We've got semiconductor fabs asking for a dry nitrogen cabinet to store boxed 150 and 200 mm wafers between process steps. Boxes are up to 240 mm square and 250 mm high, and they want two side by side on a shelf. They also store sawn ingots, so allow 90 kg a shelf. They need at least 1,000 litres, and must see the boxes without opening anything. Humidity has to stay at or below a set point, anywhere from 5 to 50% RH, and get from 60% down to 5% within 75 minutes. House nitrogen comes at up to 4 bar in 6 mm tube, and power is 230 V through an ordinary IEC C13 lead. If a door is left open, the gas must stop and people across the room must see and hear it.

It stands along 1.6 m of wall, and someone will shove it against that wall or a neighbour, which mustn't choke the exhaust. It gets wheeled, loaded, through an airlock 950 mm wide and 2.2 m high with a 10 mm threshold, onto floors up to 10 mm out of level. Keep it under 200 kg empty. Once installed it must survive a 250 N pull at the top with every door open. Closing a door should take 50 N at most, and a handle should stand a 150 N yank when it's already fully open. It's wiped with isopropanol and water, and there can be no silicone, paint or grease where the gas goes.

We'll sell about 150 a year and I want works cost under €7,000. We're a stainless sheet-metal shop: no press tools, €10,000 for all other tooling, and our welders and polishers are always the bottleneck.

---

## What the wafers and the room ask

Four shelves at 90 kg add 360 kg. With a cabinet near 180 kg, about 540 kg must roll. By the usual rule for casters, any three of the four should be able to share it: 180 kg each. The chamber is only a little above room pressure, so its walls need to be tight rather than strong. The hard loads are the shelves, the door seals and a person pulling at the top.

## Choosing the layout

| Question | Option | Verdict |
|---|---|---|
| Doors | Two tall ones | Each opens 506 × 1,176 mm, 0.60 m², to room air |
| | **Four** | The largest opening is 506 × 661 mm, 0.33 m² |
| Body | Full tube frame, clad | About 10.5 m more of 25 × 25 × 2 tube, 15 kg, and more welding |
| | **Folded sheet on a tube base** | The skin carries the load |
| Gas control | Mass flow controller | Finer than on-off drying needs, and dear |
| | **Solenoid valve and needle flowmeter** | Serves the cost aim |
| Panes | Acrylic | Can craze under isopropanol |
| | **5 mm toughened glass** | Wipes clean |

The body is 1,250 wide and 705 deep. Inside, 1,247.6 × 700.6 × 1,270 mm gives 1,110 L. Most sheet is 1.2 mm. At 2 mm, the sides, back, floor, ceiling and roof (about 7 m²) would gain 7 × 0.8 × 7.9 = 44 kg and break the mass limit. Of the body's panels only the front frame is 2 mm, because the doors seal on it.

A compartment above the chamber holds valve, electronics and instruments, so they can be serviced with the chamber shut.

## Shelves that let gas through

Each shelf is a perforated pan, 495 × 666 mm, so two 240 mm boxes fit abreast. The smallest clear height is about 270 mm, under the clips of the shelf above. Clips hook into slotted uprights and lift out for cleaning.

At 90 kg (883 N) over 620 mm between clips, the bending moment of a spread load is 883 × 620 / 8 = 68 N·m. The 30 mm deep pan has a section modulus near 830 mm³, so it sees 82 MPa against about 205 MPa yield. Each clip takes 221 N, bearing on 2 × 1.5 mm of upright: 74 MPa.

## Closing a door on nitrogen

A half-round EPDM sponge gasket, 8 mm high, closes to 5.6 mm at the hinges: 30% squeeze. At about 0.18 N/mm, the lower door's 2,420 mm of gasket pushes back with 436 N, and the latch takes about half, 220 N.

A lever with a ramped hook pulls the door in behind a roller. Past a 0.5 mm crest the roller drops into a seat, where the gasket's own load holds it; squeeze there is 24%. The last ramp falls 1.3 mm in 11°, or 7 mm per radian. So 220 N × 7 mm = 1.5 N·m, about 15 N at a hand 100 mm down the lever, before friction.

Hinge and keeper screws enter blind tapped blocks welded behind the frame, so no screw hole leaks. A folded rail stiffens the 49 mm strip between upper and lower doors.

## Moving the room air out

Gas passes regulator, normally closed valve, flowmeter and filter, then a vertical tube with 40 small holes that feeds both bays over nearly the full height. Two one-way valves low in different walls let it out. They vent sideways under hoods, so a wall or neighbour can't cover them. Up to 50 L/min of nitrogen enters the room and can displace its oxygen. We must still ask the buyer for the room's volume and ventilation, and work out whether it needs an oxygen alarm.

With good mixing, going from 60 to 5% takes ln(60/5) = 2.5 chamber volumes: 2.5 × 1,110 / 50 L/min = 55 minutes.

Reed switches on all four doors form one loop. An open door or a broken wire shuts the gas off and starts buzzer and beacon. Loss of power also shuts the valve.

## Rolling, levelling and being pulled

Four 300 kg casters carry it in. On an uneven floor a stiff body can stand on two diagonal wheels, with 270 kg on each, 8% more than 250 kg casters are rated for. Levelling feet wind up 14 mm to clear the threshold. Two loose aluminium ramps come with each cabinet, one for each side of the threshold. Each is 800 mm wide and rises 10 mm over 150 mm, from a toe 0.5 mm thick. Empty, unanchored and with its doors open, I estimate that it tips from about 190 N at the top. Two rear brackets therefore tie it to the floor. The remaining 60 N × 1,790 / 694 mm is 155 N of uplift, small enough for one bracket alone. Their slots follow the feet.

## Who makes what

| Pieces | Material | Process | What it asks of the shape |
|---|---|---|---|
| Panels, doors, header | 304 | Laser, brake, weld, polish | One bend radius, relieved corners, laps that absorb bend error |
| Base | 304 tube and plate | Saw, laser, weld | Square cuts |
| Shelves | 304 | Turret punch, brake | Repeated round holes |
| Uprights, clips, latch plates | 304 | Laser; uprights folded | Holes clear of bends |
| Levers, keepers | 304, cast grade | Investment casting | Reamed or ground working faces |
| Bushes, rollers | Nickel-plated brass | Turning | Running clearance against stainless |
| Diffuser, its boss | 304 | Sawn and drilled tube; turning | Stock sizes |
| Door gaskets | EPDM sponge | Strip cut and joined | One even section |
| Control board | FR4 | Two layers, reflow | Clear rings round screws |

At 600 levers and 600 keepers a year, wax dies are worth their share of the tooling money; the sheet parts need no dedicated tools. Hinges, casters, ramps, feet, glass, glazing rubber, valves, instruments, screen and power supply are bought.

## Building from the inside out

1. Weld base, floor, frame, back and sides; leak test the bare seams.
2. Lower in the uprights and weld them. Lay the ceiling on them, weld it from above, then add the roof. Polish and passivate.
3. Fit casters, feet, brackets and chamber fittings. Swing the diffuser in through a lower door opening.
4. Pass the equipment tray through the rear hatch; fit the header, hoses and wires.
5. Hang clips, shelves and finished doors. Close the hatch; test leakage, earth and recovery.

## Does it hold?

| Target | Verdict |
|---|---|
| 1,000 L | Met: 1,110 L |
| Two 240 mm boxes abreast, 250 high | Met: 495 mm shelf, at least 270 mm clear |
| 90 kg a shelf | Met by calculation for a spread load: 82 MPa in the shelf, 74 MPa at the clips. To be tested with ingots in the middle, which doubles the shelf's stress, or all at one side |
| Visible boxes | Met: a window in each door; on the upper shelves it shows what stands higher than 94 mm |
| 5 to 50% RH set point | To be tested; it can only dry, never humidify |
| 60 to 5% in 75 min | 55 min calculated. The probe is good to 2% RH, so it must read 3% to be sure of 5%: ln(60/3) × 1,110 / 50 = 67 min if it reads true, but ln(60/1) × 1,110 / 50 = 91 min if it reads 2% high, so its error must be calibrated out; to be tested with full shelves |
| 4 bar, 6 mm tube; 230 V, C13 lead | Met by the connections: push-in union, C14 inlet. The makers of the regulator and valve must confirm that they take 4 bar |
| Open door stops gas and warns | To be tested: the switch loop does both, but the smallest gap that trips it and the buzzer's reach need proving. The mute rocker can be left on, so the control must let each new alarm sound regardless |
| Exhaust can't be choked | Met: hooded valves in two walls |
| 1.6 m of wall | Met: 1,290 mm over fittings, about 1,370 with the hose loop |
| Airlock 950 × 2,200 | Met: 838 mm over knob and brackets, 1,964 mm over the beacon |
| 10 mm threshold | Met by calculation, only with the ramps laid: the feet clear it by 4 mm, and two wheels carrying 2.65 kN need 2.65 × 10 / 150 = 0.18 kN up the slope and 0.17 × 2.65 = 0.45 kN for a moment at the toe, a push for two people. Without a ramp, a 75 mm wheel needs 0.93 of its load to climb a square 10 mm edge, about 2.5 kN for two wheels |
| Floor 10 mm out of level | Met: a foot goes down about 12 mm to level the cabinet and free the casters, with 8 mm of thread left in its nut |
| Rolling loaded | Met by calculation: 180 kg on a 300 kg caster by the rule of three, and (181 + 360) / 2 = 270 kg on each of two diagonal wheels on an uneven floor. To be tested under load. The casters must be 110 mm high; if a make is taller, the feet and the floor brackets must follow |
| Under 200 kg | Met: 181 kg |
| 250 N at the top | Met by calculation, only when anchored; the hold of the brackets' studs in 1.2 mm sheet is to be tested |
| 50 N to close | About 15 N before friction; to be tested |
| 150 N on an open handle | To be tested: 625 N reaches the stop, which relies on a tight screw |
| Isopropanol, no silicone, paint or grease | Met by the stainless, glass and EPDM; the makers of the bought gas parts must confirm theirs. Isopropanol on the polycarbonate buzzer and beacon lens and the ABS knob, door switches and door magnets is for their makers to clear. On the header, the flowmeter has a glass tube and face in a stainless body, and the gauge a glass window, because acrylic would take water only. Both cost more than acrylic types, and another make may need other cut-outs |
| €7,000 | Not costed; folded sheet, simple gas control and catalogue parts serve it. Parts and hours must be added up before release, above all the welders' and polishers' hours, which aren't known yet |
| No press tools, €10,000 for others | No press tools; wax dies and the gasket's joining jig not costed, and quotes for both are needed first |

Three weak spots remain. Loaded, the cabinet needs its ramps at the airlock. The brackets must be bolted down before anyone uses it. And the folded pans leave small corner reliefs that the welders must close gas-tight. The model still lacks the two loose ramps.

design.py (build123d, millimetres) builds the pieces and their assembly, and ends with product, the parts list, where each made piece names the folder of its shop programs. Its other words: bodies: what moves as one, the first standing still; joins: how the copies of a body hold; joints: a tree, each at 0 in the pose drawn; stops: copies that meet at the end of a range; order: each copy with the way it comes from, and how far; show: about six seconds of the product at work; carries: the load of its use; yearly: how many are made in a year; spec: the ratings, loads, sizes and flows of such a product; harnesses: wires and cables with their ends, holds and runs, cut to length. Part 1 of 2:

FILE: design.py
from collections import namedtuple
from math import cos, radians, sin, sqrt

from build123d import *


# Sheet
T, T_RACK, T_FRAME, BEND_R = 1.2, 1.5, 2, 1.5
FLANGE, UPSTAND, SEAM = 25, 15, 0.2
EDGE_BREAK = 0.3  # ground at 45 degrees on the cut edges of the panels that a hand meets
CLEAR = {3: 3.2, 4: 4.5, 6: 6.6, 10: 12, 14: 14.3, 22: 22.3, 40: 40.5}  # clearance holes by thread
LOOSE = {3: 3.6, 4: 5, 5: 6, 6: 7}  # the same, with more play
CLINCH_D, STANDOFF_D = 5.4, 4.2  # shanks of the self-clinching fasteners
STUD_FLANGE, STUD_L = 0.8, 10  # weld studs leave the ceiling unpierced

# Body: y = 0 is the face that the doors seal on
WIDTH, DEPTH, HEIGHT, SKIRT_Z = 1250, 705, 1680, 110
TOP_Z, MID_Z = SKIRT_Z + HEIGHT, SKIRT_Z + HEIGHT / 2
BACK_Y = DEPTH - T  # the back laps inside the flanges of the sides
IN_W, IN_D = WIDTH - 2 * T, BACK_Y - T - T_FRAME
LID_W, LID_D = IN_W - SEAM, IN_D - SEAM  # ceiling and roof drop in between the walls
MID_Y = T_FRAME + IN_D / 2
HATCH_W, HATCH_H, HATCH_Z, HATCH_LAP = 840, 280, 1595, 24  # in the back
COVER_SCREWS = [(x * (HATCH_W + HATCH_LAP) / 2, y * (HATCH_H + HATCH_LAP) / 2) for x in (-1, 0, 1) for y in (-1, 0, 1) if x or y]

# Base
TUBE, TUBE_WALL, PLATE_T, BASE_W, BASE_D = 25, 2, 6, WIDTH - 6, DEPTH - 8
RAIL_L, CROSS_L = BASE_W - 2 * BEND_R, BASE_D - 2 * TUBE
CROSS_X = [-(BASE_W - TUBE) / 2, -385, 0, 385, (BASE_W - TUBE) / 2]
CASTER_X, CASTER_Y, CASTER_HOLES, CASTER_PLATE, WHEEL_D, TRAIL = 450, 295, (70, 45), 4, 75, 28
FOOT_X, FOOT_Y, FOOT_D, STEM_TOP, WELD_NUT_H = 575, 315, 60, 120, 10
FOOT_LIFT, FOOT_STOP_L, WELD_NUT_COLLAR = 14, 40, 14.8  # a raised stem meets its stop, clear of the chamber floor
ANCHOR_X, ANCHOR_Z, ANCHOR_T, ANCHOR_PITCH, ANCHOR_WASHER_T = 300, 124, 3, 50, 1.6
FLOOR_Z = SKIRT_Z + PLATE_T + TUBE + T
CHAMBER_H = 1270
DECK_Z = FLOOR_Z + CHAMBER_H + T

# Doors
Row = namedtuple("Row", "z height window_h window_up latch_z")
LOWER, UPPER = Row(482.5, 705, 390, 50, 480), Row(1095, 510, 305, 0, 1080)
DOOR_W, DOOR_T, DOOR_X, DOOR_LAP = 550, 30, 315, 22
GASKET_W, GASKET_H, GASKET_R, GASKET_INSET = 15, 8, 7, 11  # half-round D profile
GAP = 5.6  # squeezes it 30% at the hinges and 24% at the seated latch, with about 0.18 N a mm
FACE_Y = -GAP - DOOR_T
INNER_X, OUTER_X = DOOR_X - DOOR_W / 2, DOOR_X + DOOR_W / 2
WINDOW_W, WINDOW_R, SEAL_W, SEAL_PROUD = 345, 60, 15, 3.5
SEAL_LAP, SEAL_T, LIP_SQUEEZE, PANE_T, PANE_PROUD = 6, 14, 0.5, 5, 1
REVEAL_INSET = 2  # the reveal backs the seal, whose front lip hides its weld
HINGE_L, HINGE_END, HINGE_X, HINGE_Y, KNUCKLE_R, LEAF_L, HINGE_PITCH = 105, 102, 610, -30, 7, 44, 88
HINGE_T, SCREW_Y, SCREW_PITCH, LATCH_PITCH = 5, -18, 24, 48
BACKING_W, BACKING_T, LEAF_BACKING, LATCH_BACKING = 20, 6, (100, SCREW_PITCH, 5), (72, LATCH_PITCH, 6)  # length, pitch and thread
BLOCK_T, BLOCK_END, BLIND_TAP, BLIND_DRILL = 15, 12, 10, 12  # blind M5 holes keep the frame gas-tight

# Latch: lever outlines are drawn about the pivot, x toward the frame and y up
PIVOT_Y, ROLLER_Y, ROLLER_D, ROLLER_L, PIN_D, PIN_L = -46, -16, 10, 9.5, 5, 20
REACH, DRAW, OVER_CENTRE, THROW = ROLLER_Y - PIVOT_Y, 4, 0.5, 45
PIN_HOLE, PIN_ENTRY, PIN_LEAD_IN = PIN_D - 0.02, PIN_D + 0.02, 6  # the pin slips through one cheek and is tight in the other
LEVER_W, LEVER_L, HOOK_W, HOOK_R, HOOK_DROP = 14, 150, 8, 43, 17
LATCH_PLATE_T, WASHER_T, WAVE_GAP, PIVOT_D, BUSH_FLANGE, STOP_D, STOP_L = 6, 2.5, 1.2, 12, 1.8, 12, 14
WAVE_BORE, WAVE_D, WAVE_T, WAVE_FREE = 13, 22, 0.3, 1.8  # three waves, about 90 N as fitted
BUSH_L = WASHER_T + LEVER_W + WAVE_GAP
BUSH_STEPS, BUSH_BORE, ROLLER_BORE = [(PIVOT_D - 0.08, BUSH_L), (22, BUSH_FLANGE)], 6.4, PIN_D + 0.1
LEVER_X = INNER_X - LATCH_PLATE_T - WASHER_T - LEVER_W / 2
KEEPER_W, KEEPER_L, KEEPER_H, FORK_W, KEEPER_SEAT = 20, 76, 40, 10, 11
KEEPER_UP, PLATE_DOWN = 46, 48  # middles of the screw pairs, from the pivot
KEEPER_HOLES = KEEPER_UP - SCREW_PITCH / 2, KEEPER_UP + SCREW_PITCH / 2  # its block is centred on the roller, so the pull doesn't pry the frame

# Shelves
UPRIGHT_L, UPRIGHT_D, POST_W, SLOT_Y = 1200, 60, 106, 40
SLOT_W, SLOT_L, SLOT_PITCH, SLOTS = 2.4, 16, 50, 22
WIPE_L, WIPE_PITCH, WIPES, CORNER_WIPE, CENTRE_WIPE = 75, 100, 12, 28, 65  # windows to wipe and purge the uprights through
BAY_W, UPRIGHT_Z = 2 * DOOR_X - POST_W, DECK_Z - T - UPRIGHT_L / 2  # they seat the ceiling, and end open above the floor
SHELF_W, SHELF_D, SHELF_H, NOTCH_W, NOTCH_H = 495, 666, 30, 10, 4
PERFORATION_D, PERFORATION_PITCH, PERFORATIONS, RIB_Y = 15, 50, (9, 13), (-275, -75, 75, 275)
CLIP_T, CLIP_TOP, CLIP_Y = 2, 8, IN_D / 2 - SLOT_Y
CLIP_Z = [UPRIGHT_Z + slot * SLOT_PITCH - SLOT_L / 2 for slot in (-6.5, 0.5)]  # the upper shelves lie level with their sills

# Header: (x, z) of each instrument
HEADER_H = 435
HEADER_PITCH = 900  # screws in its top and bottom flanges
HEADER_Z = TOP_Z - HEADER_H / 2
MUTE, POWER, BUZZER, METER, GAUGE, SCREEN = (-130, 1445), (-60, 1445), (-60, 1525), (72, 1486), (185, 1528), (398, 1534)
SCREEN_W, SCREEN_H, SCREEN_LAP, GAUGE_D, GAUGE_CASE = 256, 158, 7, 118, 104
CASE_DEPTH, GAUGE_PITCH, SCREEN_PITCH, METER_PITCH, GAUGE_PORT = 32, 82, 122, 72, 32
METER_TUBE, METER_PANE, METER_AXIS = (5.5, 60), (16, 60, 3), Pos(0, 0, 14) * Rot(-90, 0, 0)  # glass, as isopropanol can craze acrylic
BEZEL_GAP, BEZEL_FOAM = 2, 3  # the squeezed foam keeps the stirrups tight
TAP_DEPTH = 9  # M4 holes in the bought units
SCREEN_HOLE, SCREEN_SOCKET = (SCREEN_W - 2 * SCREEN_LAP + 1, SCREEN_H - 2 * SCREEN_LAP + 1), (-80, -45, -CASE_DEPTH)
INLET_Y, INLET_Z, BEACON = 615, 1447, (500, 50)
LENS_Z, LENS_H, LENS_BORE = 52, 22, 46

# Gas and electrical deck: (x, y)
PROBE, TAP, GLAND = (330, 235), (250, 250), (0, 32)
DIFFUSER_D, DIFFUSER_WALL, DIFFUSER_L, JET_D, JET_PITCH, JETS = 16, 1.5, 1220, 1.5, 60, 20
BAND_T, BAND_REACH, BAND_PITCH = 0.8, 16, 1000  # the diffuser's P-clips
DIFFUSER = (0, BACK_Y - T - UPRIGHT_D - BAND_T - DIFFUSER_D / 2)
BOSS_D, BOSS_H, BOSS_SPIGOT, FILTER_H = 22, 16, 12, 50
BOSS_STEPS = [(DIFFUSER_D - 2 * DIFFUSER_WALL - 2 * SEAM, BOSS_SPIGOT), (BOSS_D, BOSS_H)]
G18, G18_PITCH, G18_CORE, G18_DEPTH = 9.73, 0.907, 8.8, 10  # G1/8 to ISO 228
RUBBER_T, RUBBER_GAP = 1.5, 1.2  # sealing washers, free and fitted
HOSE_D, HOSE_BORE, SOCKET_L = 6, 4, 16  # push-in fittings to ISO 14743
TRAY_Y, TRAY_W, TRAY_D, TRAY_H, TRAY_WASHER_T = 380, 700, 160, 20, 1.6
TRAY_STUDS = [(x, y * (TRAY_D + FLANGE) / 2) for x in (-320, 320) for y in (-1, 1)]
TRAY_Z = DECK_Z + TRAY_H
SUPPLY_X, BOARD_X, VALVE_X, VALVE_PITCH, PORT_X, PORT_Z = -250, -70, 160, 46, 32, 14
SUPPLY_L, SUPPLY_PITCH, TERMINAL_PITCH, EAR_T = 79, 65, 7.62, 2
BOARD_W, BOARD_D, BOARD_T, BOARD_HOLES, STANDOFF_L = 110, 80, 1.6, (100, 70), 10
EARTH_STUDS, HEADER_EARTH = [(-430, 600), (-330, 230)], (-260, 1480)
MAINS, REGULATOR, RELIEF, STATIC_EARTH = (-500, 1480), (510, 1570), (450, 220), (-500, 126)  # x and z on the back
BLEED_Y, BLEED_Z, REGULATOR_PORT = 130, 220, -32
REED, REED_X, MAGNET_X, REED_Z = (14, 28, 7), 43, 73, {LOWER: 760, UPPER: 1260}  # door switches sense through the frame
POST_TIES = {"post 1": 860, "post 2": 1060, "post 3": 1160, "post 4": 1355}  # heights behind the centre post
INLET_TABS = {"L": (8, -4, -22), "N": (-8, -4, -22), "PE": (0, 8, -22)}
POWER_TABS = {"1": (-3.5, -5, -16), "2": (-3.5, 5, -16), "3": (3.5, -5, -16), "4": (3.5, 5, -16)}
MUTE_TABS = {"1": (0, -5, -16), "2": (0, 5, -16)}
TIES = {"mains 1": (-400, 540, 90), "mains 2": (-400, 260, 90), "mains 3": (-190, 130, 0), "mute": (-120, 200, 90), "buzzer": (-80, 200, 90),
        "screen 1": (40, 170, 0), "screen 2": (230, 170, 0), "beacon 1": (40, 200, 0), "beacon 2": (400, 200, 0),
        "probe 1": (40, 230, 0), "probe 2": (200, 230, 0), "doors": (-25, 125, 90)}  # x, y and the bundle's heading

ON = (Align.CENTER, Align.CENTER, Align.MIN)
UNDER = (Align.CENTER, Align.CENTER, Align.MAX)
CUT = Mode.SUBTRACT


def polar(radius, degrees):
    return radius * cos(radians(degrees)), radius * sin(radians(degrees))


def pair(pitch):
    return -pitch / 2, pitch / 2


STOP = Vector(36, -HOOK_DROP - STOP_D / 2).rotate(Axis.Z, -THROW)  # the hook's lower edge meets the stop sleeve here


# Shapes that several pieces share
def folded(points, length, t, radius=BEND_R):
    """Sheet folded along y; points are (x, z) on its outer face, with the metal to their right."""
    with BuildPart() as part:
        with BuildSketch(Plane.XZ):
            with BuildLine():
                way = [(Vector(b) - Vector(a)).normalized().rotate(Axis.Z, -90) * t / 2 for a, b in zip(points, points[1:])]
                middle = [Vector(p) + sum(way[max(i - 1, 0):i + 1], Vector()) for i, p in enumerate(points)]
                FilletPolyline(*middle, radius=radius + t / 2)
            trace(line_width=t)
        extrude(amount=length / 2, both=True)
    return part.part


def pan(width, length, depth, t):
    """Outer face on z = 0, four flanges folded down, relieved corners."""
    with BuildPart() as part:
        Box(width, length, depth, align=UNDER)
        fillet(part.edges().group_by(Axis.Z)[-1], BEND_R + t)
        with BuildPart(Plane.XY.offset(-t), mode=CUT) as hollow:
            Box(width - 2 * t, length - 2 * t, depth, align=UNDER)
            fillet(hollow.edges().group_by(Axis.Z)[-1], BEND_R)
        with GridLocations(width, length, 2, 2):
            Box(*[2 * (BEND_R + t)] * 3, mode=CUT)
            Box(2 * (t + SEAM), 2 * (t + SEAM), 2 * depth, mode=CUT)
    return part.part


def stepped(start, *steps, bore=0):
    """Round body along z, from start, by (diameter, length)."""
    with BuildPart() as part:
        for diameter, length in steps:
            with Locations((0, 0, start)):
                Cylinder(diameter / 2, length, align=ON)
            start += length
        if bore:
            Hole(bore / 2)
    return part.part


def hexagon(flats, height, bore):
    with BuildPart() as part:
        with BuildSketch():
            RegularPolygon(flats / 2, 6, major_radius=False)
            Circle(bore / 2, mode=CUT)
        extrude(amount=height)
    return part.part


def window(row, inset):
    with BuildSketch() as outline:
        RectangleRounded(WINDOW_W - 2 * inset, row.window_h - 2 * inset, WINDOW_R - inset)
    return outline.sketch


# Body
def make_side(side):
    y, z, size = (INLET_Y, INLET_Z, 14) if side > 0 else (BLEED_Y, BLEED_Z, 40)
    with BuildPart() as part:
        add(folded([(T_FRAME, 0), (DEPTH, 0), (DEPTH, -FLANGE)], HEIGHT, T))
        with Locations((y, side * (z - MID_Z))):
            Hole(CLEAR[size] / 2)
    return part.part


def make_back():
    with BuildPart() as part:
        with BuildSketch():
            with Locations((0, MID_Z)):
                Rectangle(IN_W - 2 * BEND_R - 1, HEIGHT)
            with Locations(MAINS):
                Rectangle(27.5, 31.5, mode=CUT)  # fused IEC 60320 C14 inlet
            with Locations(REGULATOR, RELIEF):
                Circle(CLEAR[40] / 2, mode=CUT)
            with Locations([(at.position.X, at.position.Z) for at in ANCHOR_STUDS]):
                Circle(3, mode=CUT)
            with Locations((0, HATCH_Z)):
                RectangleRounded(HATCH_W, HATCH_H, 10, mode=CUT)
                with Locations(COVER_SCREWS):
                    Circle(CLINCH_D / 2, mode=CUT)
        extrude(amount=T)
    return part.part


def make_front_frame():
    with BuildPart() as part:
        with BuildSketch():
            with Locations((0, MID_Z)):
                Rectangle(WIDTH, HEIGHT)
            with Locations((0, DECK_Z + UPSTAND + 3)):
                RectangleRounded(WIDTH - 120, 320, 5, align=(Align.CENTER, Align.MIN), mode=CUT)  # behind the header
            for row, side in DOORS:
                with Locations((side * DOOR_X, row.z)):
                    RectangleRounded(DOOR_W - 2 * DOOR_LAP, row.height - 2 * DOOR_LAP, 5, mode=CUT)
            with Locations([(at.position.X, at.position.Z) for at in HINGE_SCREWS + KEEPER_SCREWS]):
                Circle(LOOSE[5] / 2, mode=CUT)
        extrude(amount=-T_FRAME)
    return part.part


def make_floor():  # its flanges end level with the walls, which stand on the same table to be welded
    return pan(IN_W, IN_D, FLOOR_Z - SKIRT_Z, T)


def make_ceiling():
    with BuildPart() as part:
        with Locations((0, MID_Y, -T)):
            add(pan(LID_W, LID_D, UPSTAND, T), rotation=(180, 0, 0))
        with Locations(PROBE, TAP, GLAND):
            Hole(CLEAR[14] / 2)
        with Locations(DIFFUSER):
            Hole(DIFFUSER_D / 2 - DIFFUSER_WALL)
    return part.part


def make_roof():
    with BuildPart() as part:
        add(pan(LID_W, LID_D, FLANGE, T))
        with Locations((BEACON[0], BEACON[1] - MID_Y)):
            Hole(CLEAR[22] / 2)
    return part.part


def make_service_cover():
    with BuildPart() as part:
        with BuildSketch():
            RectangleRounded(HATCH_W + 2 * HATCH_LAP, HATCH_H + 2 * HATCH_LAP, 10)
            with Locations(COVER_SCREWS):
                Circle(LOOSE[4] / 2, mode=CUT)
            with GridLocations(20, 0, 16, 1):
                SlotOverall(80, 4, rotation=90, mode=CUT)
        extrude(amount=T)
    return part.part


def make_header():
    with BuildPart() as part:
        add(pan(WIDTH, HEADER_H, -FACE_Y, T))
        with BuildSketch(Pos(0, -HEADER_Z)):
            with Locations(MUTE, POWER):
                Rectangle(13, 19.2)
            with Locations(BUZZER):
                Circle(CLEAR[22] / 2)  # IEC 60947-5-1
            with Locations(METER):
                with GridLocations(0, METER_PITCH, 1, 2):
                    Circle(7.4)
            with Locations(GAUGE):
                Circle((GAUGE_CASE + 1) / 2)
            with Locations(SCREEN):
                Rectangle(*SCREEN_HOLE)
        extrude(amount=-T, mode=CUT)
        with Locations([front(x, FACE_Y - SCREW_Y, 0) for x in pair(HEADER_PITCH)]):
            Hole(LOOSE[4] / 2)
    return part.part


def make_header_bracket():
    with BuildPart() as part:
        add(folded([(SCREW_Y, -FLANGE), (SCREW_Y, 0), (10, 0)], 40, T_RACK))
        Hole(CLINCH_D / 2)
    return part.part


def make_base_tube(length):
    with BuildPart() as part:
        with BuildSketch(Plane.YZ):
            RectangleRounded(TUBE, TUBE, 3)
            offset(amount=-TUBE_WALL, mode=CUT)
        extrude(amount=length / 2, both=True)
    return part.part


def make_corner_plate():
    with BuildPart() as part:
        with BuildSketch():
            with Locations((47, 0)):
                RectangleRounded(235, 100, 5)
            with Locations((FOOT_X - CASTER_X, FOOT_Y - CASTER_Y)):
                Circle((WELD_NUT_COLLAR + SEAM) / 2, mode=CUT)  # DIN 929 M12
        extrude(amount=PLATE_T / 2, both=True)
        with GridLocations(*CASTER_HOLES, 2, 2):
            Hole(3)
    return part.part


def make_foot_stop():
    with BuildPart() as part:
        Box(FOOT_STOP_L, TUBE, PLATE_T)
    return part.part


def make_anchor_bracket():  # takes an M10 floor anchor against tipping; its slots follow the feet and lift it for rolling
    with BuildPart() as part:
        add(folded([(50, -ANCHOR_Z), (0, -ANCHOR_Z), (0, 26)], 80, ANCHOR_T, radius=4))
        with Locations((28, 0)):
            Hole(CLEAR[10] / 2)
        with BuildSketch(Plane.YZ):
            with GridLocations(ANCHOR_PITCH, 0, 2, 1):
                SlotCenterToCenter(2 * FOOT_LIFT, LOOSE[6], rotation=90)
        extrude(amount=ANCHOR_T, mode=CUT)
    return part.part


def make_cross_rail():
    return folded([(-20, -15), (-20, 0), (20, 0), (20, -15)], BAY_W - 1, T_RACK)


def make_block(holes):
    with BuildPart() as part:
        Box(BACKING_W, 2 * (max(holes) + BLOCK_END), BLOCK_T, align=UNDER)
        with Locations([(0, y) for y in holes]):
            CounterBoreHole(2.1, 2.5, BLIND_TAP, BLIND_DRILL)
    return part.part


def make_backing(length, pitch, size):
    with BuildPart() as part:
        with BuildSketch():
            RectangleRounded(BACKING_W, length, 2)
        extrude(amount=-BACKING_T)
        with GridLocations(0, pitch, 1, 2):
            Hole(size / 2)
    return part.part


# Shelving
def upright(points, wipe_w):
    with BuildPart() as part:
        add(folded(points, UPRIGHT_L, T_RACK))
        with BuildSketch(Plane.YZ):
            with Locations((0, SLOT_Y)):
                with GridLocations(SLOT_PITCH, 0, SLOTS, 1):
                    Rectangle(SLOT_L, SLOT_W)
        extrude(amount=POST_W, both=True, mode=CUT)
        with BuildSketch(Pos((points[1][0] + points[2][0]) / 2, 0, UPRIGHT_D)):
            with GridLocations(0, WIPE_PITCH, 1, WIPES):
                SlotOverall(WIPE_L, wipe_w, rotation=90)
        extrude(amount=-T_RACK, mode=CUT)
    return part.part


def make_corner_upright():
    return upright([(0, 0), (0, UPRIGHT_D), (IN_W / 2 - DOOR_X - BAY_W / 2, UPRIGHT_D)], CORNER_WIPE)


def make_centre_upright():
    with BuildPart() as part:
        add(upright([(-POST_W / 2, 0), (-POST_W / 2, UPRIGHT_D), (POST_W / 2, UPRIGHT_D), (POST_W / 2, 0)], CENTRE_WIPE))
        with GridLocations(2 * BAND_REACH, BAND_PITCH, 2, 2):
            Hole(CLINCH_D / 2)  # for the diffuser's clips, either way up
    return part.part


def make_shelf():
    with BuildPart() as part:
        add(pan(SHELF_W, SHELF_D, SHELF_H, T_RACK))
        with BuildSketch():
            with GridLocations(PERFORATION_PITCH, PERFORATION_PITCH, *PERFORATIONS):
                Circle(PERFORATION_D / 2)
        extrude(amount=-T_RACK, mode=CUT)
        with Locations((0, CLIP_Y, -SHELF_H), (0, -CLIP_Y, -SHELF_H)):
            Box(SHELF_W, NOTCH_W, NOTCH_H, align=ON, mode=CUT)
    return part.part


def make_shelf_rib():
    return folded([(-16, -20), (-16, 0), (16, 0), (16, -20)], SHELF_W - 2 * (T_RACK + BEND_R), T_RACK)


def make_shelf_clip():
    throat, shoulder = T_RACK + 0.5, (BAY_W - SHELF_W) / 2 - 2.5  # the shoulder keeps the shelf from sliding aside
    with BuildPart() as part:
        with BuildSketch(Plane.XZ) as outline:
            Polygon((-8, CLIP_TOP), (-8, -6), (-throat, -6), (-throat, 0), (0, 0), (0, 8 - SLOT_PITCH), (-5, 8 - SLOT_PITCH),
                    (-5, 1 - SLOT_PITCH), (0, 1 - SLOT_PITCH), (0, -58), (7, -58), (28, -4), (28, CLIP_TOP),
                    (shoulder, CLIP_TOP), (shoulder, 2 * CLIP_TOP), (0, 2 * CLIP_TOP), (0, CLIP_TOP), align=None)
            fillet(outline.vertices().filter_by(lambda v: abs(v.X) > 4), 1.5)
        extrude(amount=CLIP_T / 2, both=True)
    return part.part


# Doors
def make_door_pan(row, side):
    with BuildPart() as part:
        add(pan(DOOR_W, row.height, DOOR_T - T, T))
        with BuildSketch(Pos(0, row.window_up)):
            add(window(row, SEAL_LAP))
        extrude(amount=-T, mode=CUT)
        for edge, heights, pitch, size in ((side, pair(row.height - 2 * HINGE_END), SCREW_PITCH, 5),
                                           (-side, [row.latch_z - PLATE_DOWN - row.z], LATCH_PITCH, 6)):
            with BuildSketch(Plane.YZ.offset(edge * DOOR_W / 2)):
                with Locations([(height, FACE_Y - SCREW_Y) for height in heights]):
                    with GridLocations(pitch, 0, 2, 1):
                        Circle(LOOSE[size] / 2)
            extrude(amount=T, both=True, mode=CUT)
    return part.part


def make_door_liner(row):
    with BuildPart() as part:
        with BuildSketch():
            Rectangle(DOOR_W - T, row.height - T)
            with Locations((0, row.window_up)):
                add(window(row, REVEAL_INSET), mode=CUT)
        extrude(amount=T)
    return part.part


def make_reveal(row):
    with BuildPart() as part:
        with BuildSketch():
            add(window(row, REVEAL_INSET - T))
            add(window(row, REVEAL_INSET), mode=CUT)
            with Locations((0, row.window_h / 2)):
                Rectangle(SEAM, 10, mode=CUT)
        extrude(amount=2 * T - DOOR_T)
    return part.part


def make_gasket(door_size):
    half = door_size / 2 - GASKET_INSET
    with BuildPart() as part:
        with BuildSketch(Plane.YZ) as section:
            Rectangle(GASKET_W, GASKET_H, align=(Align.CENTER, Align.MIN))
            fillet(section.vertices().group_by(Axis.Y)[-1], GASKET_R)
        extrude(amount=door_size / 2, both=True)
        for end in -1, 1:
            split(bisect_by=Plane((end * half, 0, 0), z_dir=(-end, 1, 0)))
    return part.part


def make_window_seal(row):
    with BuildPart() as part:
        with BuildSketch(Plane.XY.offset(SEAL_PROUD)):
            add(window(row, 0))
            add(window(row, SEAL_W), mode=CUT)
        extrude(amount=-SEAL_T)
        fillet(part.edges().group_by(Axis.Z)[-1], 2)
        with BuildSketch(Plane.XY.offset(-T / 2)):
            add(window(row, 0))
            add(window(row, SEAL_LAP), mode=CUT)
        extrude(amount=T / 2 - LIP_SQUEEZE, both=True, mode=CUT)
        with BuildSketch(Plane.XY.offset(-T / 2)):
            add(window(row, 0))
            add(window(row, REVEAL_INSET), mode=CUT)
        extrude(amount=-SEAL_T, mode=CUT)
        with BuildSketch(Plane.XY.offset(PANE_PROUD - PANE_T / 2)):
            add(window(row, SEAL_W - SEAL_LAP))
        extrude(amount=PANE_T / 2 - LIP_SQUEEZE, both=True, mode=CUT)
    return part.part


def make_pane(row):
    with BuildPart() as part:
        with BuildSketch(Plane.XY.offset(PANE_PROUD)):
            add(window(row, SEAL_W - SEAL_LAP))
        extrude(amount=-PANE_T)
    return part.part


def make_hinge_base():
    with BuildPart() as part:
        with BuildSketch(Plane.XZ):
            RectangleRounded(24, HINGE_L, 4)
            with GridLocations(0, HINGE_PITCH, 1, 2):
                Circle(LOOSE[5] / 2, mode=CUT)
        extrude(amount=HINGE_T)
        with BuildSketch(Plane.XY.offset(LEAF_L / 2), Plane.XY.offset(-LEAF_L / 2 - 15)):
            with Locations((0, HINGE_Y)):
                Circle(KNUCKLE_R)
            Polygon((-KNUCKLE_R, HINGE_Y), (KNUCKLE_R, HINGE_Y), (12, 0), (-12, 0), align=None)
        extrude(amount=15)
        with Locations((0, HINGE_Y)):
            Cylinder(3, LEAF_L)
        with Locations((9, (HINGE_Y + KNUCKLE_R) / 2)):
            Box(6, -HINGE_Y - KNUCKLE_R, 12)  # stops the leaf at half a turn
    return part.part


def make_hinge_leaf():
    edge, front = OUTER_X - HINGE_X, HINGE_Y - KNUCKLE_R
    with BuildPart() as part:
        with BuildSketch():
            Polygon((edge, front), (0, front), (0, front + 10), (edge + HINGE_T, front + 10), (edge + HINGE_T, -9), (edge, -9), align=None)
            with Locations((0, HINGE_Y)):
                Circle(KNUCKLE_R)
                Circle(3.05, mode=CUT)
        extrude(amount=LEAF_L / 2, both=True)
        with BuildSketch(Plane.YZ):
            with Locations([(SCREW_Y, z) for z in pair(SCREW_PITCH)]):
                Circle(LOOSE[5] / 2)
        extrude(amount=edge, mode=CUT)
    return part.part


# Latch
def make_lever():
    crest, seat, r = REACH + ROLLER_D / 2, REACH + OVER_CENTRE, ROLLER_D / 2
    with BuildPart() as part:
        with BuildSketch(Plane.YZ) as grip:
            Polygon((12, 12), (-12, 12), (-19, -25), (-17, -LEVER_L), (-8, -LEVER_L), (-6, -45), (12, -HOOK_DROP), align=None)
            fillet(grip.vertices(), 4)
        extrude(amount=LEVER_W / 2, both=True)
        fillet(part.edges().filter_by(Plane.YZ), 1.5)
        with BuildSketch(Plane.YZ):
            with BuildLine():
                heel = (sqrt(HOOK_R**2 - HOOK_DROP**2), -HOOK_DROP)
                Polyline((seat, -r), (8, -r), (8, -HOOK_DROP), heel)
                RadiusArc(heel, polar(HOOK_R, 30), -HOOK_R)
                ThreePointArc(polar(HOOK_R, 30), polar(HOOK_R - 2, 32.5), polar(crest + DRAW, 30))
                ThreePointArc(polar(crest + DRAW, 30), polar(crest + DRAW / 3, 19), polar(crest, 8))  # the ramp draws the door in
                Line(polar(crest, 8), (seat + r, 0))  # past the crest, the gasket's load holds the roller in its seat
                RadiusArc((seat + r, 0), (seat, -r), r)
            make_face()
        extrude(amount=HOOK_W / 2, both=True)
        fillet(part.edges().filter_by(lambda e: round(abs(e.center().X), 2) == HOOK_W / 2 and e.center().Y < 13), 1)  # the hook's root
        with Locations(Plane.YZ):
            Hole(PIVOT_D / 2)
    return part.part


def make_keeper():
    with BuildPart() as part:
        with BuildSketch(Plane.YZ) as outline:
            Polygon((0, -9), (0, KEEPER_L), (6 - KEEPER_H, KEEPER_L), (-KEEPER_H, 20), (-25, 14), (-25, -9), align=None)
            fillet(outline.vertices().filter_by(lambda v: v.X < 0), 7)
        extrude(amount=KEEPER_W / 2, both=True)
        with BuildSketch(Plane.XZ):
            RectangleRounded(FORK_W, 52, 2)
        extrude(amount=KEEPER_H, mode=CUT)
        with Locations([front(0, KEEPER_UP + z, -KEEPER_H) for z in pair(SCREW_PITCH)]):
            CounterBoreHole(LOOSE[5] / 2, 4.75, KEEPER_H - KEEPER_SEAT)
        with Locations(across(1, KEEPER_W / 2, ROLLER_Y, 0)):
            Hole(PIN_HOLE / 2)
            CounterSinkHole(PIN_ENTRY / 2, PIN_LEAD_IN / 2, KEEPER_W / 2, 90)
    return part.part


def make_latch_plate():
    with BuildPart() as part:
        with BuildSketch(Plane.YZ) as outline:
            Polygon((12, 12), (-12, 12), (-12, -20), (14, -82), (38, -82), (38, -14), (12, -14), align=None)
            fillet(outline.vertices(), 5)
            with Locations([(SCREW_Y - PIVOT_Y, z - PLATE_DOWN) for z in pair(LATCH_PITCH)]):
                SlotCenterToCenter(2, CLEAR[6], mode=CUT)  # to set the gasket's squeeze
            with Locations((0, 0), STOP):
                Circle(3, mode=CUT)
        extrude(amount=LATCH_PLATE_T / 2, both=True)
    return part.part


def make_pivot_bush():
    return stepped(0, *BUSH_STEPS, bore=BUSH_BORE)


def make_wave_washer():  # at its free height
    mean_r, rise = (WAVE_D + WAVE_BORE) / 4, (WAVE_FREE - WAVE_T) / 2
    with BuildPart() as half_wave:
        with BuildSketch(*[Rot(0, 0, a) * front(mean_r, rise * cos(radians(3 * a)), 0) for a in range(0, 61, 10)]):
            Rectangle((WAVE_D - WAVE_BORE) / 2, WAVE_T)
        loft()
    with BuildPart() as part:
        with PolarLocations(0, 3):
            add(half_wave.part)
        mirror(about=Plane.XZ)
    return part.part


def make_stop_sleeve():
    return stepped(0, (STOP_D, STOP_L), bore=BUSH_BORE)


def make_roller():
    with BuildPart() as part:
        Cylinder(ROLLER_D / 2, ROLLER_L)
        Hole(ROLLER_BORE / 2)
    return part.part


# Gas and electrical pieces that are made
def make_diffuser():
    with BuildPart() as part:
        Cylinder(DIFFUSER_D / 2, DIFFUSER_L, align=UNDER)
        Hole(DIFFUSER_D / 2 - DIFFUSER_WALL)
        with Locations([across(1, 0, 0, -JET_PITCH * (i + 1)) for i in range(JETS)]):
            Hole(JET_D / 2)
    return part.part


def make_diffuser_boss():
    with BuildPart() as part:
        add(stepped(-BOSS_SPIGOT, *BOSS_STEPS))
        with Locations((0, 0, BOSS_H)):
            CounterBoreHole(G18_CORE / 2, G18 / 2, G18_DEPTH)
    return part.part


def make_tray():
    half, foot = TRAY_D / 2, T_RACK - TRAY_H
    with BuildPart() as part:
        add(folded([(-half - FLANGE, foot), (-half, foot), (-half, 0), (half, 0), (half, foot), (half + FLANGE, foot)], TRAY_W, T_RACK),
            rotation=(0, 0, 90))
        with Locations(TRAY_STUDS):
            Hole(LOOSE[6] / 2)  # clears the stud's weld flange
        with Locations(UNIT_SCREWS):
            Hole(CLINCH_D / 2)
        with Locations(STANDOFFS):
            Hole(STANDOFF_D / 2)
    return part.part


def make_stirrup(span, pitch):
    with BuildPart() as part:
        add(folded([(-span / 2, T - CASE_DEPTH), (-span / 2, T_RACK), (span / 2, T_RACK), (span / 2, T - CASE_DEPTH)], 30, T_RACK))
        with GridLocations(pitch, 0, 2, 1):
            Hole(CLEAR[4] / 2)
    return part.part


def make_board():
    with BuildPart() as part:
        Box(BOARD_W, BOARD_D, BOARD_T, align=ON)
        with GridLocations(*BOARD_HOLES, 2, 2):
            Hole(CLEAR[3] / 2)
    return part.part


# Bought units; most of those in a panel have its outer face at z = 0, the regulator its inner one
def make_screen():
    with BuildPart() as part:
        with BuildSketch(Plane.XY.offset(BEZEL_GAP)):
            RectangleRounded(SCREEN_W, SCREEN_H, 9)
        extrude(amount=4)
        fillet(part.edges().group_by(Axis.Z)[-1], 2)
        add(make_screen_glass(5), mode=CUT)
        Box(SCREEN_W - 2 * SCREEN_LAP, SCREEN_H - 2 * SCREEN_LAP, CASE_DEPTH, align=UNDER)
        with Locations([(0, y, -CASE_DEPTH) for y in pair(SCREEN_PITCH)]):
            Hole(2, TAP_DEPTH)
        with Locations(SCREEN_SOCKET):
            Box(17, 12, 14, mode=CUT)
    return part.part


def make_screen_glass(rim=6):
    with BuildPart() as part:
        with BuildSketch(Plane.XY.offset(4)):
            RectangleRounded(SCREEN_W - 2 * rim, SCREEN_H - 2 * rim, 9 - rim)
        extrude(amount=2)
    return part.part


def make_screen_gasket():
    with BuildPart() as part:
        with BuildSketch():
            RectangleRounded(SCREEN_W - 2, SCREEN_H - 2, 8)
            Rectangle(*SCREEN_HOLE, mode=CUT)
        extrude(amount=BEZEL_FOAM)
    return part.part


def make_gauge():
    with BuildPart() as part:
        add(stepped(-CASE_DEPTH, (GAUGE_CASE, CASE_DEPTH + BEZEL_GAP), (GAUGE_D, 10)))
        fillet(part.edges().sort_by(Axis.Z)[-1], 6)
        with Locations((0, 0, 12)):
            Hole(GAUGE_D / 2 - 10, 8)
        with Locations([(x, 0, -CASE_DEPTH) for x in pair(GAUGE_PITCH)]):
            Hole(2, TAP_DEPTH)
        with Locations((0, -GAUGE_PORT, -CASE_DEPTH - 14)):
            Cylinder(8, 14, align=ON)
        with Locations((0, 6 - GAUGE_D / 2, 13)):
            Cylinder(3.5, 6, align=UNDER)  # zero screw
            Box(7, 1, 2, mode=CUT)
    return ported(part.part, Pos(0, -GAUGE_PORT, -CASE_DEPTH - 14) * FLIP)


def make_gauge_dial():
    with BuildPart() as part:
        add(stepped(4, (GAUGE_D - 20, 2)))
        with BuildSketch(Plane.XY.offset(6)):
            with PolarLocations(39, 13, -30, 240, endpoint=True):
                Rectangle(9, 1.2)
        extrude(amount=-0.5, mode=CUT)
    return part.part


def make_gauge_pointer():
    with BuildPart() as part:
        with BuildSketch(Plane.XY.offset(6)):
            Circle(4)
            Polygon((-2, -12), (2, -12), (0.5, 38), (-0.5, 38), align=None, rotation=80)
        extrude(amount=1.5)
    return part.part


def make_flowmeter():
    with BuildPart() as part:
        Box(26, 98, 26, align=ON)
        fillet(part.edges().filter_by(Axis.Y).group_by(Axis.Z)[-1], 3)
        with GridLocations(0, METER_PITCH, 1, 2):
            add(stepped(-20, (14, 20)))
            add(stepped(-20, (4, 35)), mode=CUT)
        with Locations(METER_AXIS):
            Cone(3, 4.5, METER_PITCH + 6, mode=CUT)
            Cylinder(*METER_TUBE, mode=CUT)
        with Locations((0, 0, 26)):
            Box(*METER_PANE, align=UNDER, mode=CUT)
            Box(12, 52, 13, align=UNDER, mode=CUT)  # shows the tube behind the pane
        with Locations((0, -METER_PITCH / 2, 26)):
            Hole(3, 7.5)
    return ported(part.part, *[Pos(0, y, -20) * FLIP for y in pair(METER_PITCH)])


def make_flowmeter_tube():
    with BuildPart() as part:
        with Locations(METER_AXIS):
            Cylinder(*METER_TUBE)
            Cone(3, 4.5, METER_PITCH + 6, mode=CUT)
    return part.part


def make_flowmeter_glass():  # its scale is on the back, so the face wipes clean
    with BuildPart() as part:
        with Locations((0, 0, 26)):
            Box(*METER_PANE, align=UNDER)
        with Locations((0, 0, 26 - METER_PANE[2])):
            with GridLocations(0, 6, 1, 9):
                Box(10, 0.6, 0.6, mode=CUT)
    return part.part


def make_flowmeter_knob():
    with BuildPart() as part:
        add(stepped(20, (6, 13), (19, 14)))
        fillet(part.edges().sort_by(Axis.Z)[-1], 2)
        with PolarLocations(10, 12):
            Hole(1.2)
    return part.part


def make_rocker(tabs):
    with BuildPart() as part:
        Box(12.8, 19, 16, align=UNDER)
        Box(17, 25, 2, align=ON)
        with BuildSketch(Plane.YZ):
            Polygon((-9.5, 2), (9.5, 2), (9.5, 3.5), (0, 4.5), (-9.5, 8), align=None)
        extrude(amount=6, both=True)
        with Locations((0, 0, -T)):
            Box(6, 20.2, 2, align=UNDER)  # snap tabs
        with Locations(*tabs.values()):
            Box(0.8, 4.8, 7, align=UNDER)
    return part.part


def make_buzzer():
    with BuildPart() as part:
        add(stepped(-40, (20, 22), (22, 18), (29, 5), (26, 9)))
        fillet(part.edges().sort_by(Axis.Z)[-1], 4)
    return part.part


def make_beacon():
    return stepped(-16, (22, 16), (54, LENS_Z), (LENS_BORE, LENS_H), (66, 100))


def make_beacon_lens():
    with BuildPart() as part:
        add(stepped(LENS_Z, (74, LENS_H)))
        fillet(part.edges().filter_by(GeomType.CIRCLE), 4)
        Hole(LENS_BORE / 2)
    return part.part


def make_mains_inlet():
    with BuildPart() as part:
        Box(27.3, 31.3, 22, align=UNDER)
        Box(31, 35, 2.5, align=ON)
        with Locations((0, 0, -T)):
            Box(28.5, 8, 2, align=UNDER)  # snap tabs
        with BuildSketch(Pos(0, 5, 2.5)) as well:
            Rectangle(24, 16)  # IEC 60320 C14
            chamfer(well.vertices().group_by(Axis.Y)[-1], 4.5)
        extrude(amount=-17, mode=CUT)
        with Locations((-7, 3, -1), (7, 3, -1), (0, 7, -1)):
            Box(2, 4, 14, align=UNDER)
        with Locations(*INLET_TABS.values()):
            Box(0.8, 4.8, 7, align=UNDER)
    return part.part


def make_supply():
    with BuildPart() as part:
        Box(51, SUPPLY_L, 28, align=ON)
        Box(SUPPLY_PITCH + 10, 30, EAR_T, align=ON)
        with GridLocations(SUPPLY_PITCH, 0, 2, 1):
            Hole(CLEAR[4] / 2)
    return part.part


def make_valve():
    with BuildPart() as part:
        Box(36, 32, 26, align=ON)
        Box(20, VALVE_PITCH + 10, EAR_T, align=ON)
        add(stepped(26, (14, 3), (30, 32), (12, 6)))
        with Locations(across(1, 0, 0, PORT_Z)):
            Cylinder(6, 2 * PORT_X)
            Hole(HOSE_BORE / 2)
        with GridLocations(0, VALVE_PITCH, 1, 2):
            Hole(CLEAR[4] / 2)
    return push_in(part.part, *[across(side, side * PORT_X, 0, PORT_Z) for side in SIDES])


def make_regulator():
    mouths = [Pos(0, side * PORT_X, REGULATOR_PORT) * Rot(-90 * side, 0, 0) for side in SIDES]
    with BuildPart() as part:
        Box(46, 46, 48, align=UNDER)
        add(stepped(0, (40, 10), (37, 30)))
        with Locations((0, 0, 40)):
            Hole(15, 2)
        with Locations(mouths):
            Cylinder(6, PORT_X, align=UNDER)
            Hole(HOSE_BORE / 2, PORT_X)
    return push_in(part.part, *mouths)


def fitting(flats, bore, start, *steps):
    with BuildPart() as part:
        add(stepped(start, *steps))
        add(hexagon(flats, 5, bore))
        Hole(bore / 2)
    return part.part


def push_in(body, *mouths):
    with BuildPart() as part:
        add(body)
        with Locations(*mouths):
            Cylinder((HOSE_D + 0.1) / 2, SOCKET_L, align=UNDER, mode=CUT)
    return part.part


def ported(body, *mouths):
    """Adds G1/8 ports to ISO 228."""
    with BuildPart() as part:
        add(body)
        with Locations(*mouths):
            Cylinder(G18 / 2, G18_DEPTH, align=UNDER, mode=CUT)
    return part.part


def make_union():
    return push_in(fitting(17, HOSE_BORE, -20, (12, 4), (14, 16), (12, 14)), Pos(0, 0, 14), Pos(0, 0, -20) * FLIP)


def make_feed_fitting():
    return push_in(fitting(13, HOSE_BORE, -7, (G18, 7), (12, 16)), Pos(0, 0, 16))


def make_gas_filter():
    return ported(fitting(17, HOSE_BORE, -7, (G18, 7), (12, 5), (24, FILTER_H - 5)), Pos(0, 0, FILTER_H))


def make_bleed_valve():  # it vents sideways under a hood, so no wall can cover it
    with BuildPart() as part:
        add(fitting(46, 34, -12, (40, 12), (44, 22)))
        add(stepped(22, (44, 2)))
        with PolarLocations(0, 3):
            with Locations(across(1, 0, 0, 14)):
                Hole(6)
    return part.part


def make_diffuser_cap():
    with BuildPart() as part:
        add(stepped(-2, (DIFFUSER_D + 3, 17)))
        Cylinder(DIFFUSER_D / 2 - 0.25, 15, align=ON, mode=CUT)
    return part.part


def make_p_clip():
    with BuildPart() as part:
        with BuildSketch(Plane.XZ):
            with Locations((-BAND_REACH, 0)):
                Rectangle(BAND_REACH + 6, 2 * BAND_T, align=Align.MIN)
            with Locations((-BAND_REACH, DIFFUSER_D / 2 + BAND_T)):
                Circle(DIFFUSER_D / 2 + BAND_T)
                Circle(DIFFUSER_D / 2, mode=CUT)
        extrude(amount=6, both=True)
        Hole(LOOSE[4] / 2)
    return part.part


def make_door_contact():  # the reed switch and its magnet have like housings
    with BuildPart() as part:
        Box(*REED, align=ON)
        fillet(part.edges().group_by(Axis.Z)[-1], 1.5)
    return part.part


def make_tie_mount():
    with BuildPart() as part:
        Box(19, 19, 1.5, align=ON)
        Box(9, 6, 4.5, align=ON)
        with Locations((0, 0, 1.5)):
            Box(5, 6, 1.8, align=ON, mode=CUT)
    return part.part


def make_caster_plate():
    with BuildPart() as part:
        with BuildSketch(Plane.XY.offset(SKIRT_Z)):
            RectangleRounded(90, 64, 8)
            with GridLocations(*CASTER_HOLES, 2, 2):
                Circle(3.5, mode=CUT)
        extrude(amount=-CASTER_PLATE)
        add(stepped(86, (20, 3), (12, 10), (54, 7)))
    return part.part


def make_caster_fork():
    with BuildPart() as part:
        with BuildSketch(Plane.XZ) as cheek:
            Polygon((-28, 92), (-20, 62), (TRAIL - 8, 26), (TRAIL + 12, 30), (30, 92), align=None)
            fillet(cheek.vertices().filter_by(lambda v: v.Y < 90), 8)
        extrude(amount=21, both=True)
        Box(100, 34, 89, align=ON, mode=CUT)
        add(stepped(89, (56, 10)))
        with Locations(Pos(50, 0, 85) * Rot(0, -8, 0)):
            Box(52, 36, 3)
        Hole(6.05)
        with Locations(front(TRAIL, WHEEL_D / 2, 0)):
            Cylinder(5, 48)
    return part.part


def make_caster_wheel():
    with BuildPart() as part:
        Cylinder(WHEEL_D / 2, 30)
        fillet(part.edges().filter_by(GeomType.CIRCLE), 6)
        Cylinder(12, 33.6)
        Hole(5.05)
    return part.part


def make_foot():
    with BuildPart() as part:
        with BuildSketch(Plane.XZ):
            with BuildLine():
                Polyline((6, 22), (6, STEM_TOP), (0, STEM_TOP), (0, 0), (FOOT_D / 2, 0), (FOOT_D / 2, 7))
                RadiusArc((FOOT_D / 2, 7), (6, 22), -32)
            make_face()
        revolve(axis=Axis.Z)
        with Locations((0, 0, 20)):
            add(hexagon(18, 11, 6))
    return part.part


def make_weld_nut():
    with BuildPart() as part:
        add(hexagon(19, WELD_NUT_H, 10))
        Cylinder(WELD_NUT_COLLAR / 2, 1.2, align=UNDER)
        Hole(6)
    return part.part


def make_screw(d, length, head_d, head_h, crown):
    with BuildPart() as part:
        add(stepped(-length, (d, length), (head_d, head_h)))
        fillet(part.edges().sort_by(Axis.Z)[-1], crown)
        with BuildSketch(Plane.XY.offset(head_h)):
            RegularPolygon(0.3 * d, 6, major_radius=False)
        extrude(amount=-head_h / 2, mode=CUT)
    return part.part


def make_washer(bore, outside, thickness):
    return stepped(0, (outside, thickness), bore=bore)


# Places
def front(x, z, y=FACE_Y):
    return Pos(x, y, z) * Rot(90, 0, 0)


def rear(x, z, y):
    return Pos(x, y, z) * Rot(90, 180, 0)


def across(way, x, y, z):
    return Pos(x, y, z) * Rot(90, 90 * way, 0)


def door(row, side):
    return front(side * DOOR_X, row.z)


def glazing(row):
    return [door(row, side) * Pos(0, row.window_up) for side in SIDES]


def gaskets(row, size, *angles):
    return [door(row, side) * Pos(0, 0, -DOOR_T) * Rot(180, 0, a) * Pos(0, size / 2 - GASKET_INSET) for side in SIDES for a in angles]


SIDES, FLIP, INSIDE = (-1, 1), Rot(180, 0, 0), Pos(0, 0, -T) * Rot(180, 0, 0)
DOORS = [(row, side) for row in (LOWER, UPPER) for side in SIDES]
CORNERS = [(x, y) for y in SIDES for x in SIDES]
SWIVELS = [Pos(x * CASTER_X, MID_Y + y * CASTER_Y) for x, y in CORNERS]
FORKS = [at * Rot(0, 0, angle) for at, angle in zip(SWIVELS, (-35, -30, 0, 180))]
WHEELS = [at * front(TRAIL, WHEEL_D / 2, 0) for at in FORKS]
FEET = [Pos(x * FOOT_X, MID_Y + y * FOOT_Y) for x, y in CORNERS]
HINGES = [(side, row.z + z) for row, side in DOORS for z in pair(row.height - 2 * HINGE_END)]
HINGE_PLACES = [Pos(side * HINGE_X, 0, z) * Rot(0, 90 - 90 * side, 0) for side, z in HINGES]
HINGE_SCREWS = [front(side * HINGE_X, z + dz, -HINGE_T) for side, z in HINGES for dz in pair(HINGE_PITCH)]
LEAF_SEATS = [across(side, side * OUTER_X, SCREW_Y, z) for side, z in HINGES]
LATCH_SEATS = [across(-side, side * INNER_X, SCREW_Y, row.latch_z - PLATE_DOWN) for row, side in DOORS]
KEEPER_SEATS = [front(side * LEVER_X, row.latch_z, 0) for row, side in DOORS]
KEEPER_SCREWS = [at * Pos(0, y, KEEPER_SEAT) for at in KEEPER_SEATS for y in KEEPER_HOLES]
PIVOTS = [across(-side, side * (INNER_X - LATCH_PLATE_T), PIVOT_Y, row.latch_z) for row, side in DOORS]
STOPS = [Pos(0, STOP.X, STOP.Y) * at for at in PIVOTS]
ROLLERS = [across(1, side * LEVER_X, ROLLER_Y, row.latch_z) for row, side in DOORS]
WALLS = {y: Pos(0, MID_Y + y * IN_D / 2, UPRIGHT_Z) * Rot(90 * y, 0, 0) for y in SIDES}
SHELVES = [Pos(side * DOOR_X, MID_Y, z + CLIP_TOP + SHELF_H - NOTCH_H) for z in CLIP_Z for side in SIDES]
CLIPS = [Pos(side * DOOR_X + x * BAY_W / 2, MID_Y + y * CLIP_Y, z) * Rot(0, 0, 90 + 90 * x)
         for z in CLIP_Z for side in SIDES for x, y in CORNERS]
TRAY = Pos(0, TRAY_Y, TRAY_Z)
EARTHS = [Pos(*at, DECK_Z) for at in EARTH_STUDS] + [rear(*STATIC_EARTH, BACK_Y), rear(*HEADER_EARTH, FACE_Y + T)]
EARTH_WASHERS = [at * Pos(0, 0, STUD_FLANGE + lug) for at, lug in zip(EARTHS, (0.8, 0.8, 0, 0.8))]
UNIT_SCREWS = [(SUPPLY_X + x, 0) for x in pair(SUPPLY_PITCH)] + [(VALVE_X, y) for y in pair(VALVE_PITCH)]
STANDOFFS = [(BOARD_X + x, y) for x in pair(BOARD_HOLES[0]) for y in pair(BOARD_HOLES[1])]
STIRRUPS = [rear(*GAUGE, FACE_Y + CASE_DEPTH), rear(*SCREEN, FACE_Y + CASE_DEPTH) * Rot(0, 0, 90)]
INLET_AT, REGULATOR_AT, BEACON_AT = across(1, WIDTH / 2, INLET_Y, INLET_Z), rear(*REGULATOR, BACK_Y - T), Pos(*BEACON, TOP_Z)
BLEEDS = [across(-1, -WIDTH / 2, BLEED_Y, BLEED_Z), rear(*RELIEF, BACK_Y)]
TAP_AT, PROBE_AT, GLAND_AT = DECK_PORTS = [Pos(*at, DECK_Z) for at in (TAP, PROBE, GLAND)]
ON_RUBBER = Pos(0, 0, RUBBER_GAP)
METER_PORTS = [front(*METER) * Pos(0, y) for y in pair(METER_PITCH)]
FEEDS = [Pos(*DIFFUSER, DECK_Z + BOSS_H + FILTER_H), *[at * Pos(0, 0, -20) * FLIP for at in METER_PORTS],
         front(*GAUGE) * Pos(0, -GAUGE_PORT, -CASE_DEPTH - 14) * FLIP]
DIFFUSER_AT = Pos(*DIFFUSER, DECK_Z - T - 1)
BANDS = [front(BAND_REACH, UPRIGHT_Z + z, BACK_Y - T - UPRIGHT_D) for z in pair(BAND_PITCH)]
COVER = rear(0, HATCH_Z, BACK_Y)
HEADER_SEATS = [Pos(x * HEADER_PITCH / 2, SCREW_Y, HEADER_Z + z * HEADER_H / 2) * Rot(0, 90 - 90 * z, -90) for x, z in CORNERS]
CLINCHED = [*[COVER * Pos(x, y, -T) for x, y in COVER_SCREWS], *[at * Pos(0, 0, -T - T_RACK) for at in HEADER_SEATS],
            *[TRAY * Pos(x, y, -T_RACK) for x, y in UNIT_SCREWS], *[at * Pos(0, 0, -T_RACK) for at in BANDS]]
ANCHOR_STUDS = [rear(side * ANCHOR_X + x, ANCHOR_Z, BACK_Y) for side in SIDES for x in pair(ANCHOR_PITCH)]
FOOT_STOPS = [Pos(x * (BASE_W / 2 - TUBE - FOOT_STOP_L / 2), MID_Y + y * (CROSS_L - TUBE) / 2, STEM_TOP + FOOT_LIFT + PLATE_T / 2) for x, y in CORNERS]
TIE_MOUNTS = ({name: Pos(x, y, DECK_Z) * Rot(0, 0, heading) for name, (x, y, heading) in TIES.items()}
              | {name: rear(0, z, T_FRAME) * Rot(0, 0, 90) for name, z in POST_TIES.items()})

if __name__ == "__main__":
    base_rail, cross_tube, corner_plate = make_base_tube(RAIL_L), make_base_tube(CROSS_L), make_corner_plate()
    corner_upright, centre_upright, cross_rail = make_corner_upright(), make_centre_upright(), make_cross_rail()
    hinge_block, keeper_block = make_block(pair(HINGE_PITCH)), make_block(KEEPER_HOLES)
    header_bracket, foot_stop, anchor_bracket = make_header_bracket(), make_foot_stop(), make_anchor_bracket()
    feed_fitting, bleed_valve, p_clip, door_contact = make_feed_fitting(), make_bleed_valve(), make_p_clip(), make_door_contact()
    leaf_backing, latch_backing, stop_sleeve = make_backing(*LEAF_BACKING), make_backing(*LATCH_BACKING), make_stop_sleeve()
    shelf, rib, clip = make_shelf(), make_shelf_rib(), make_shelf_clip()
    liner, reveal, seal, pane = ({row: make(row) for row in (LOWER, UPPER)} for make in (make_door_liner, make_reveal, make_window_seal, make_pane))
    gasket = {size: make_gasket(size) for size in (DOOR_W, LOWER.height, UPPER.height)}
    hinge_base, hinge_leaf = make_hinge_base(), make_hinge_leaf()
    lever, keeper, latch_plate, bush, roller = make_lever(), make_keeper(), make_latch_plate(), make_pivot_bush(), make_roller()
    caster_plate, fork, wheel, foot = make_caster_plate(), make_caster_fork(), make_caster_wheel(), make_foot()
    m4 = {length: make_screw(4, length, 7.6, 2.2, 1.8) for length in (6, 8)}
    m6 = {length: make_screw(6, length, 10.5, 3.3, 2.8) for length in (14, 20, 25)}
    m3, m5, keeper_screw = make_screw(3, 6, 5.7, 1.65, 1.3), make_screw(5, 14, 9.5, 2.75, 2.3), make_screw(5, 20, 8.5, 5, 0.5)
    bolt, pin = hexagon(10, 4, 6) + stepped(-10, (6, 14)), stepped(0, (PIN_D, PIN_L))
    nut4, nut6, nut12, weld_nut = hexagon(7, 5, 4), hexagon(10, 7, 6), hexagon(18, 6, 12), make_weld_nut()
    nut14, nut22, nut40 = hexagon(21, 7, 14), hexagon(30, 6, 22), hexagon(46, 6, 40)
    washer, wave_washer, bleed_seal = make_washer(13, 24, WASHER_T), make_wave_washer(), make_washer(40, 46, RUBBER_T)
    sealing_washer, earth_washer = make_washer(14, 18, RUBBER_T), make_washer(4.3, 9, 0.8)
    tray_washer, anchor_washer, anchor_stud = make_washer(4.3, 12, TRAY_WASHER_T), make_washer(6.4, 12, ANCHOR_WASHER_T), stepped(0, (6, 16))
    clinch_nut, standoff = stepped(-0.9, (CLINCH_D, 0.9), (7.9, 2), bore=4), stepped(0, (STANDOFF_D, STANDOFF_L), bore=3)

    union, tie_mount, stud = make_union(), make_tie_mount(), stepped(0, (5.5, STUD_FLANGE), (4, STUD_L - STUD_FLANGE))

    assembly = Compound(children=[
        front(0, 0, 0) * make_front_frame(),  # Front frame
        across(-1, -WIDTH / 2, 0, MID_Z) * Rot(0, 0, 180) * make_side(-1),  # Left side
        across(1, WIDTH / 2, 0, MID_Z) * make_side(1),  # Right side
        front(0, 0, BACK_Y) * make_back(),  # Back
        Pos(0, MID_Y, FLOOR_Z) * make_floor(),  # Floor
        Pos(0, 0, DECK_Z) * make_ceiling(),  # Ceiling
        Pos(0, MID_Y, TOP_Z) * make_roof(),  # Roof
        front(0, HEADER_Z) * make_header(),  # Header
        *[at * Pos(0, 0, -T) * header_bracket for at in HEADER_SEATS],  # Header bracket
        *[at * m4[6] for at in HEADER_SEATS],  # Header screw
        COVER * make_service_cover(),  # Service cover
        *[at * FLIP * clinch_nut for at in CLINCHED],  # Clinch nut
        *[COVER * Pos(x, y, T) * m4[6] for x, y in COVER_SCREWS],  # Cover screw

        *[Pos(0, MID_Y + y, FLOOR_Z - T - TUBE / 2) * base_rail for y in pair(BASE_D - TUBE)],  # Base rail
        *[Pos(x, MID_Y, FLOOR_Z - T - TUBE / 2) * Rot(0, 0, 90) * cross_tube for x in CROSS_X],  # Base crossmember
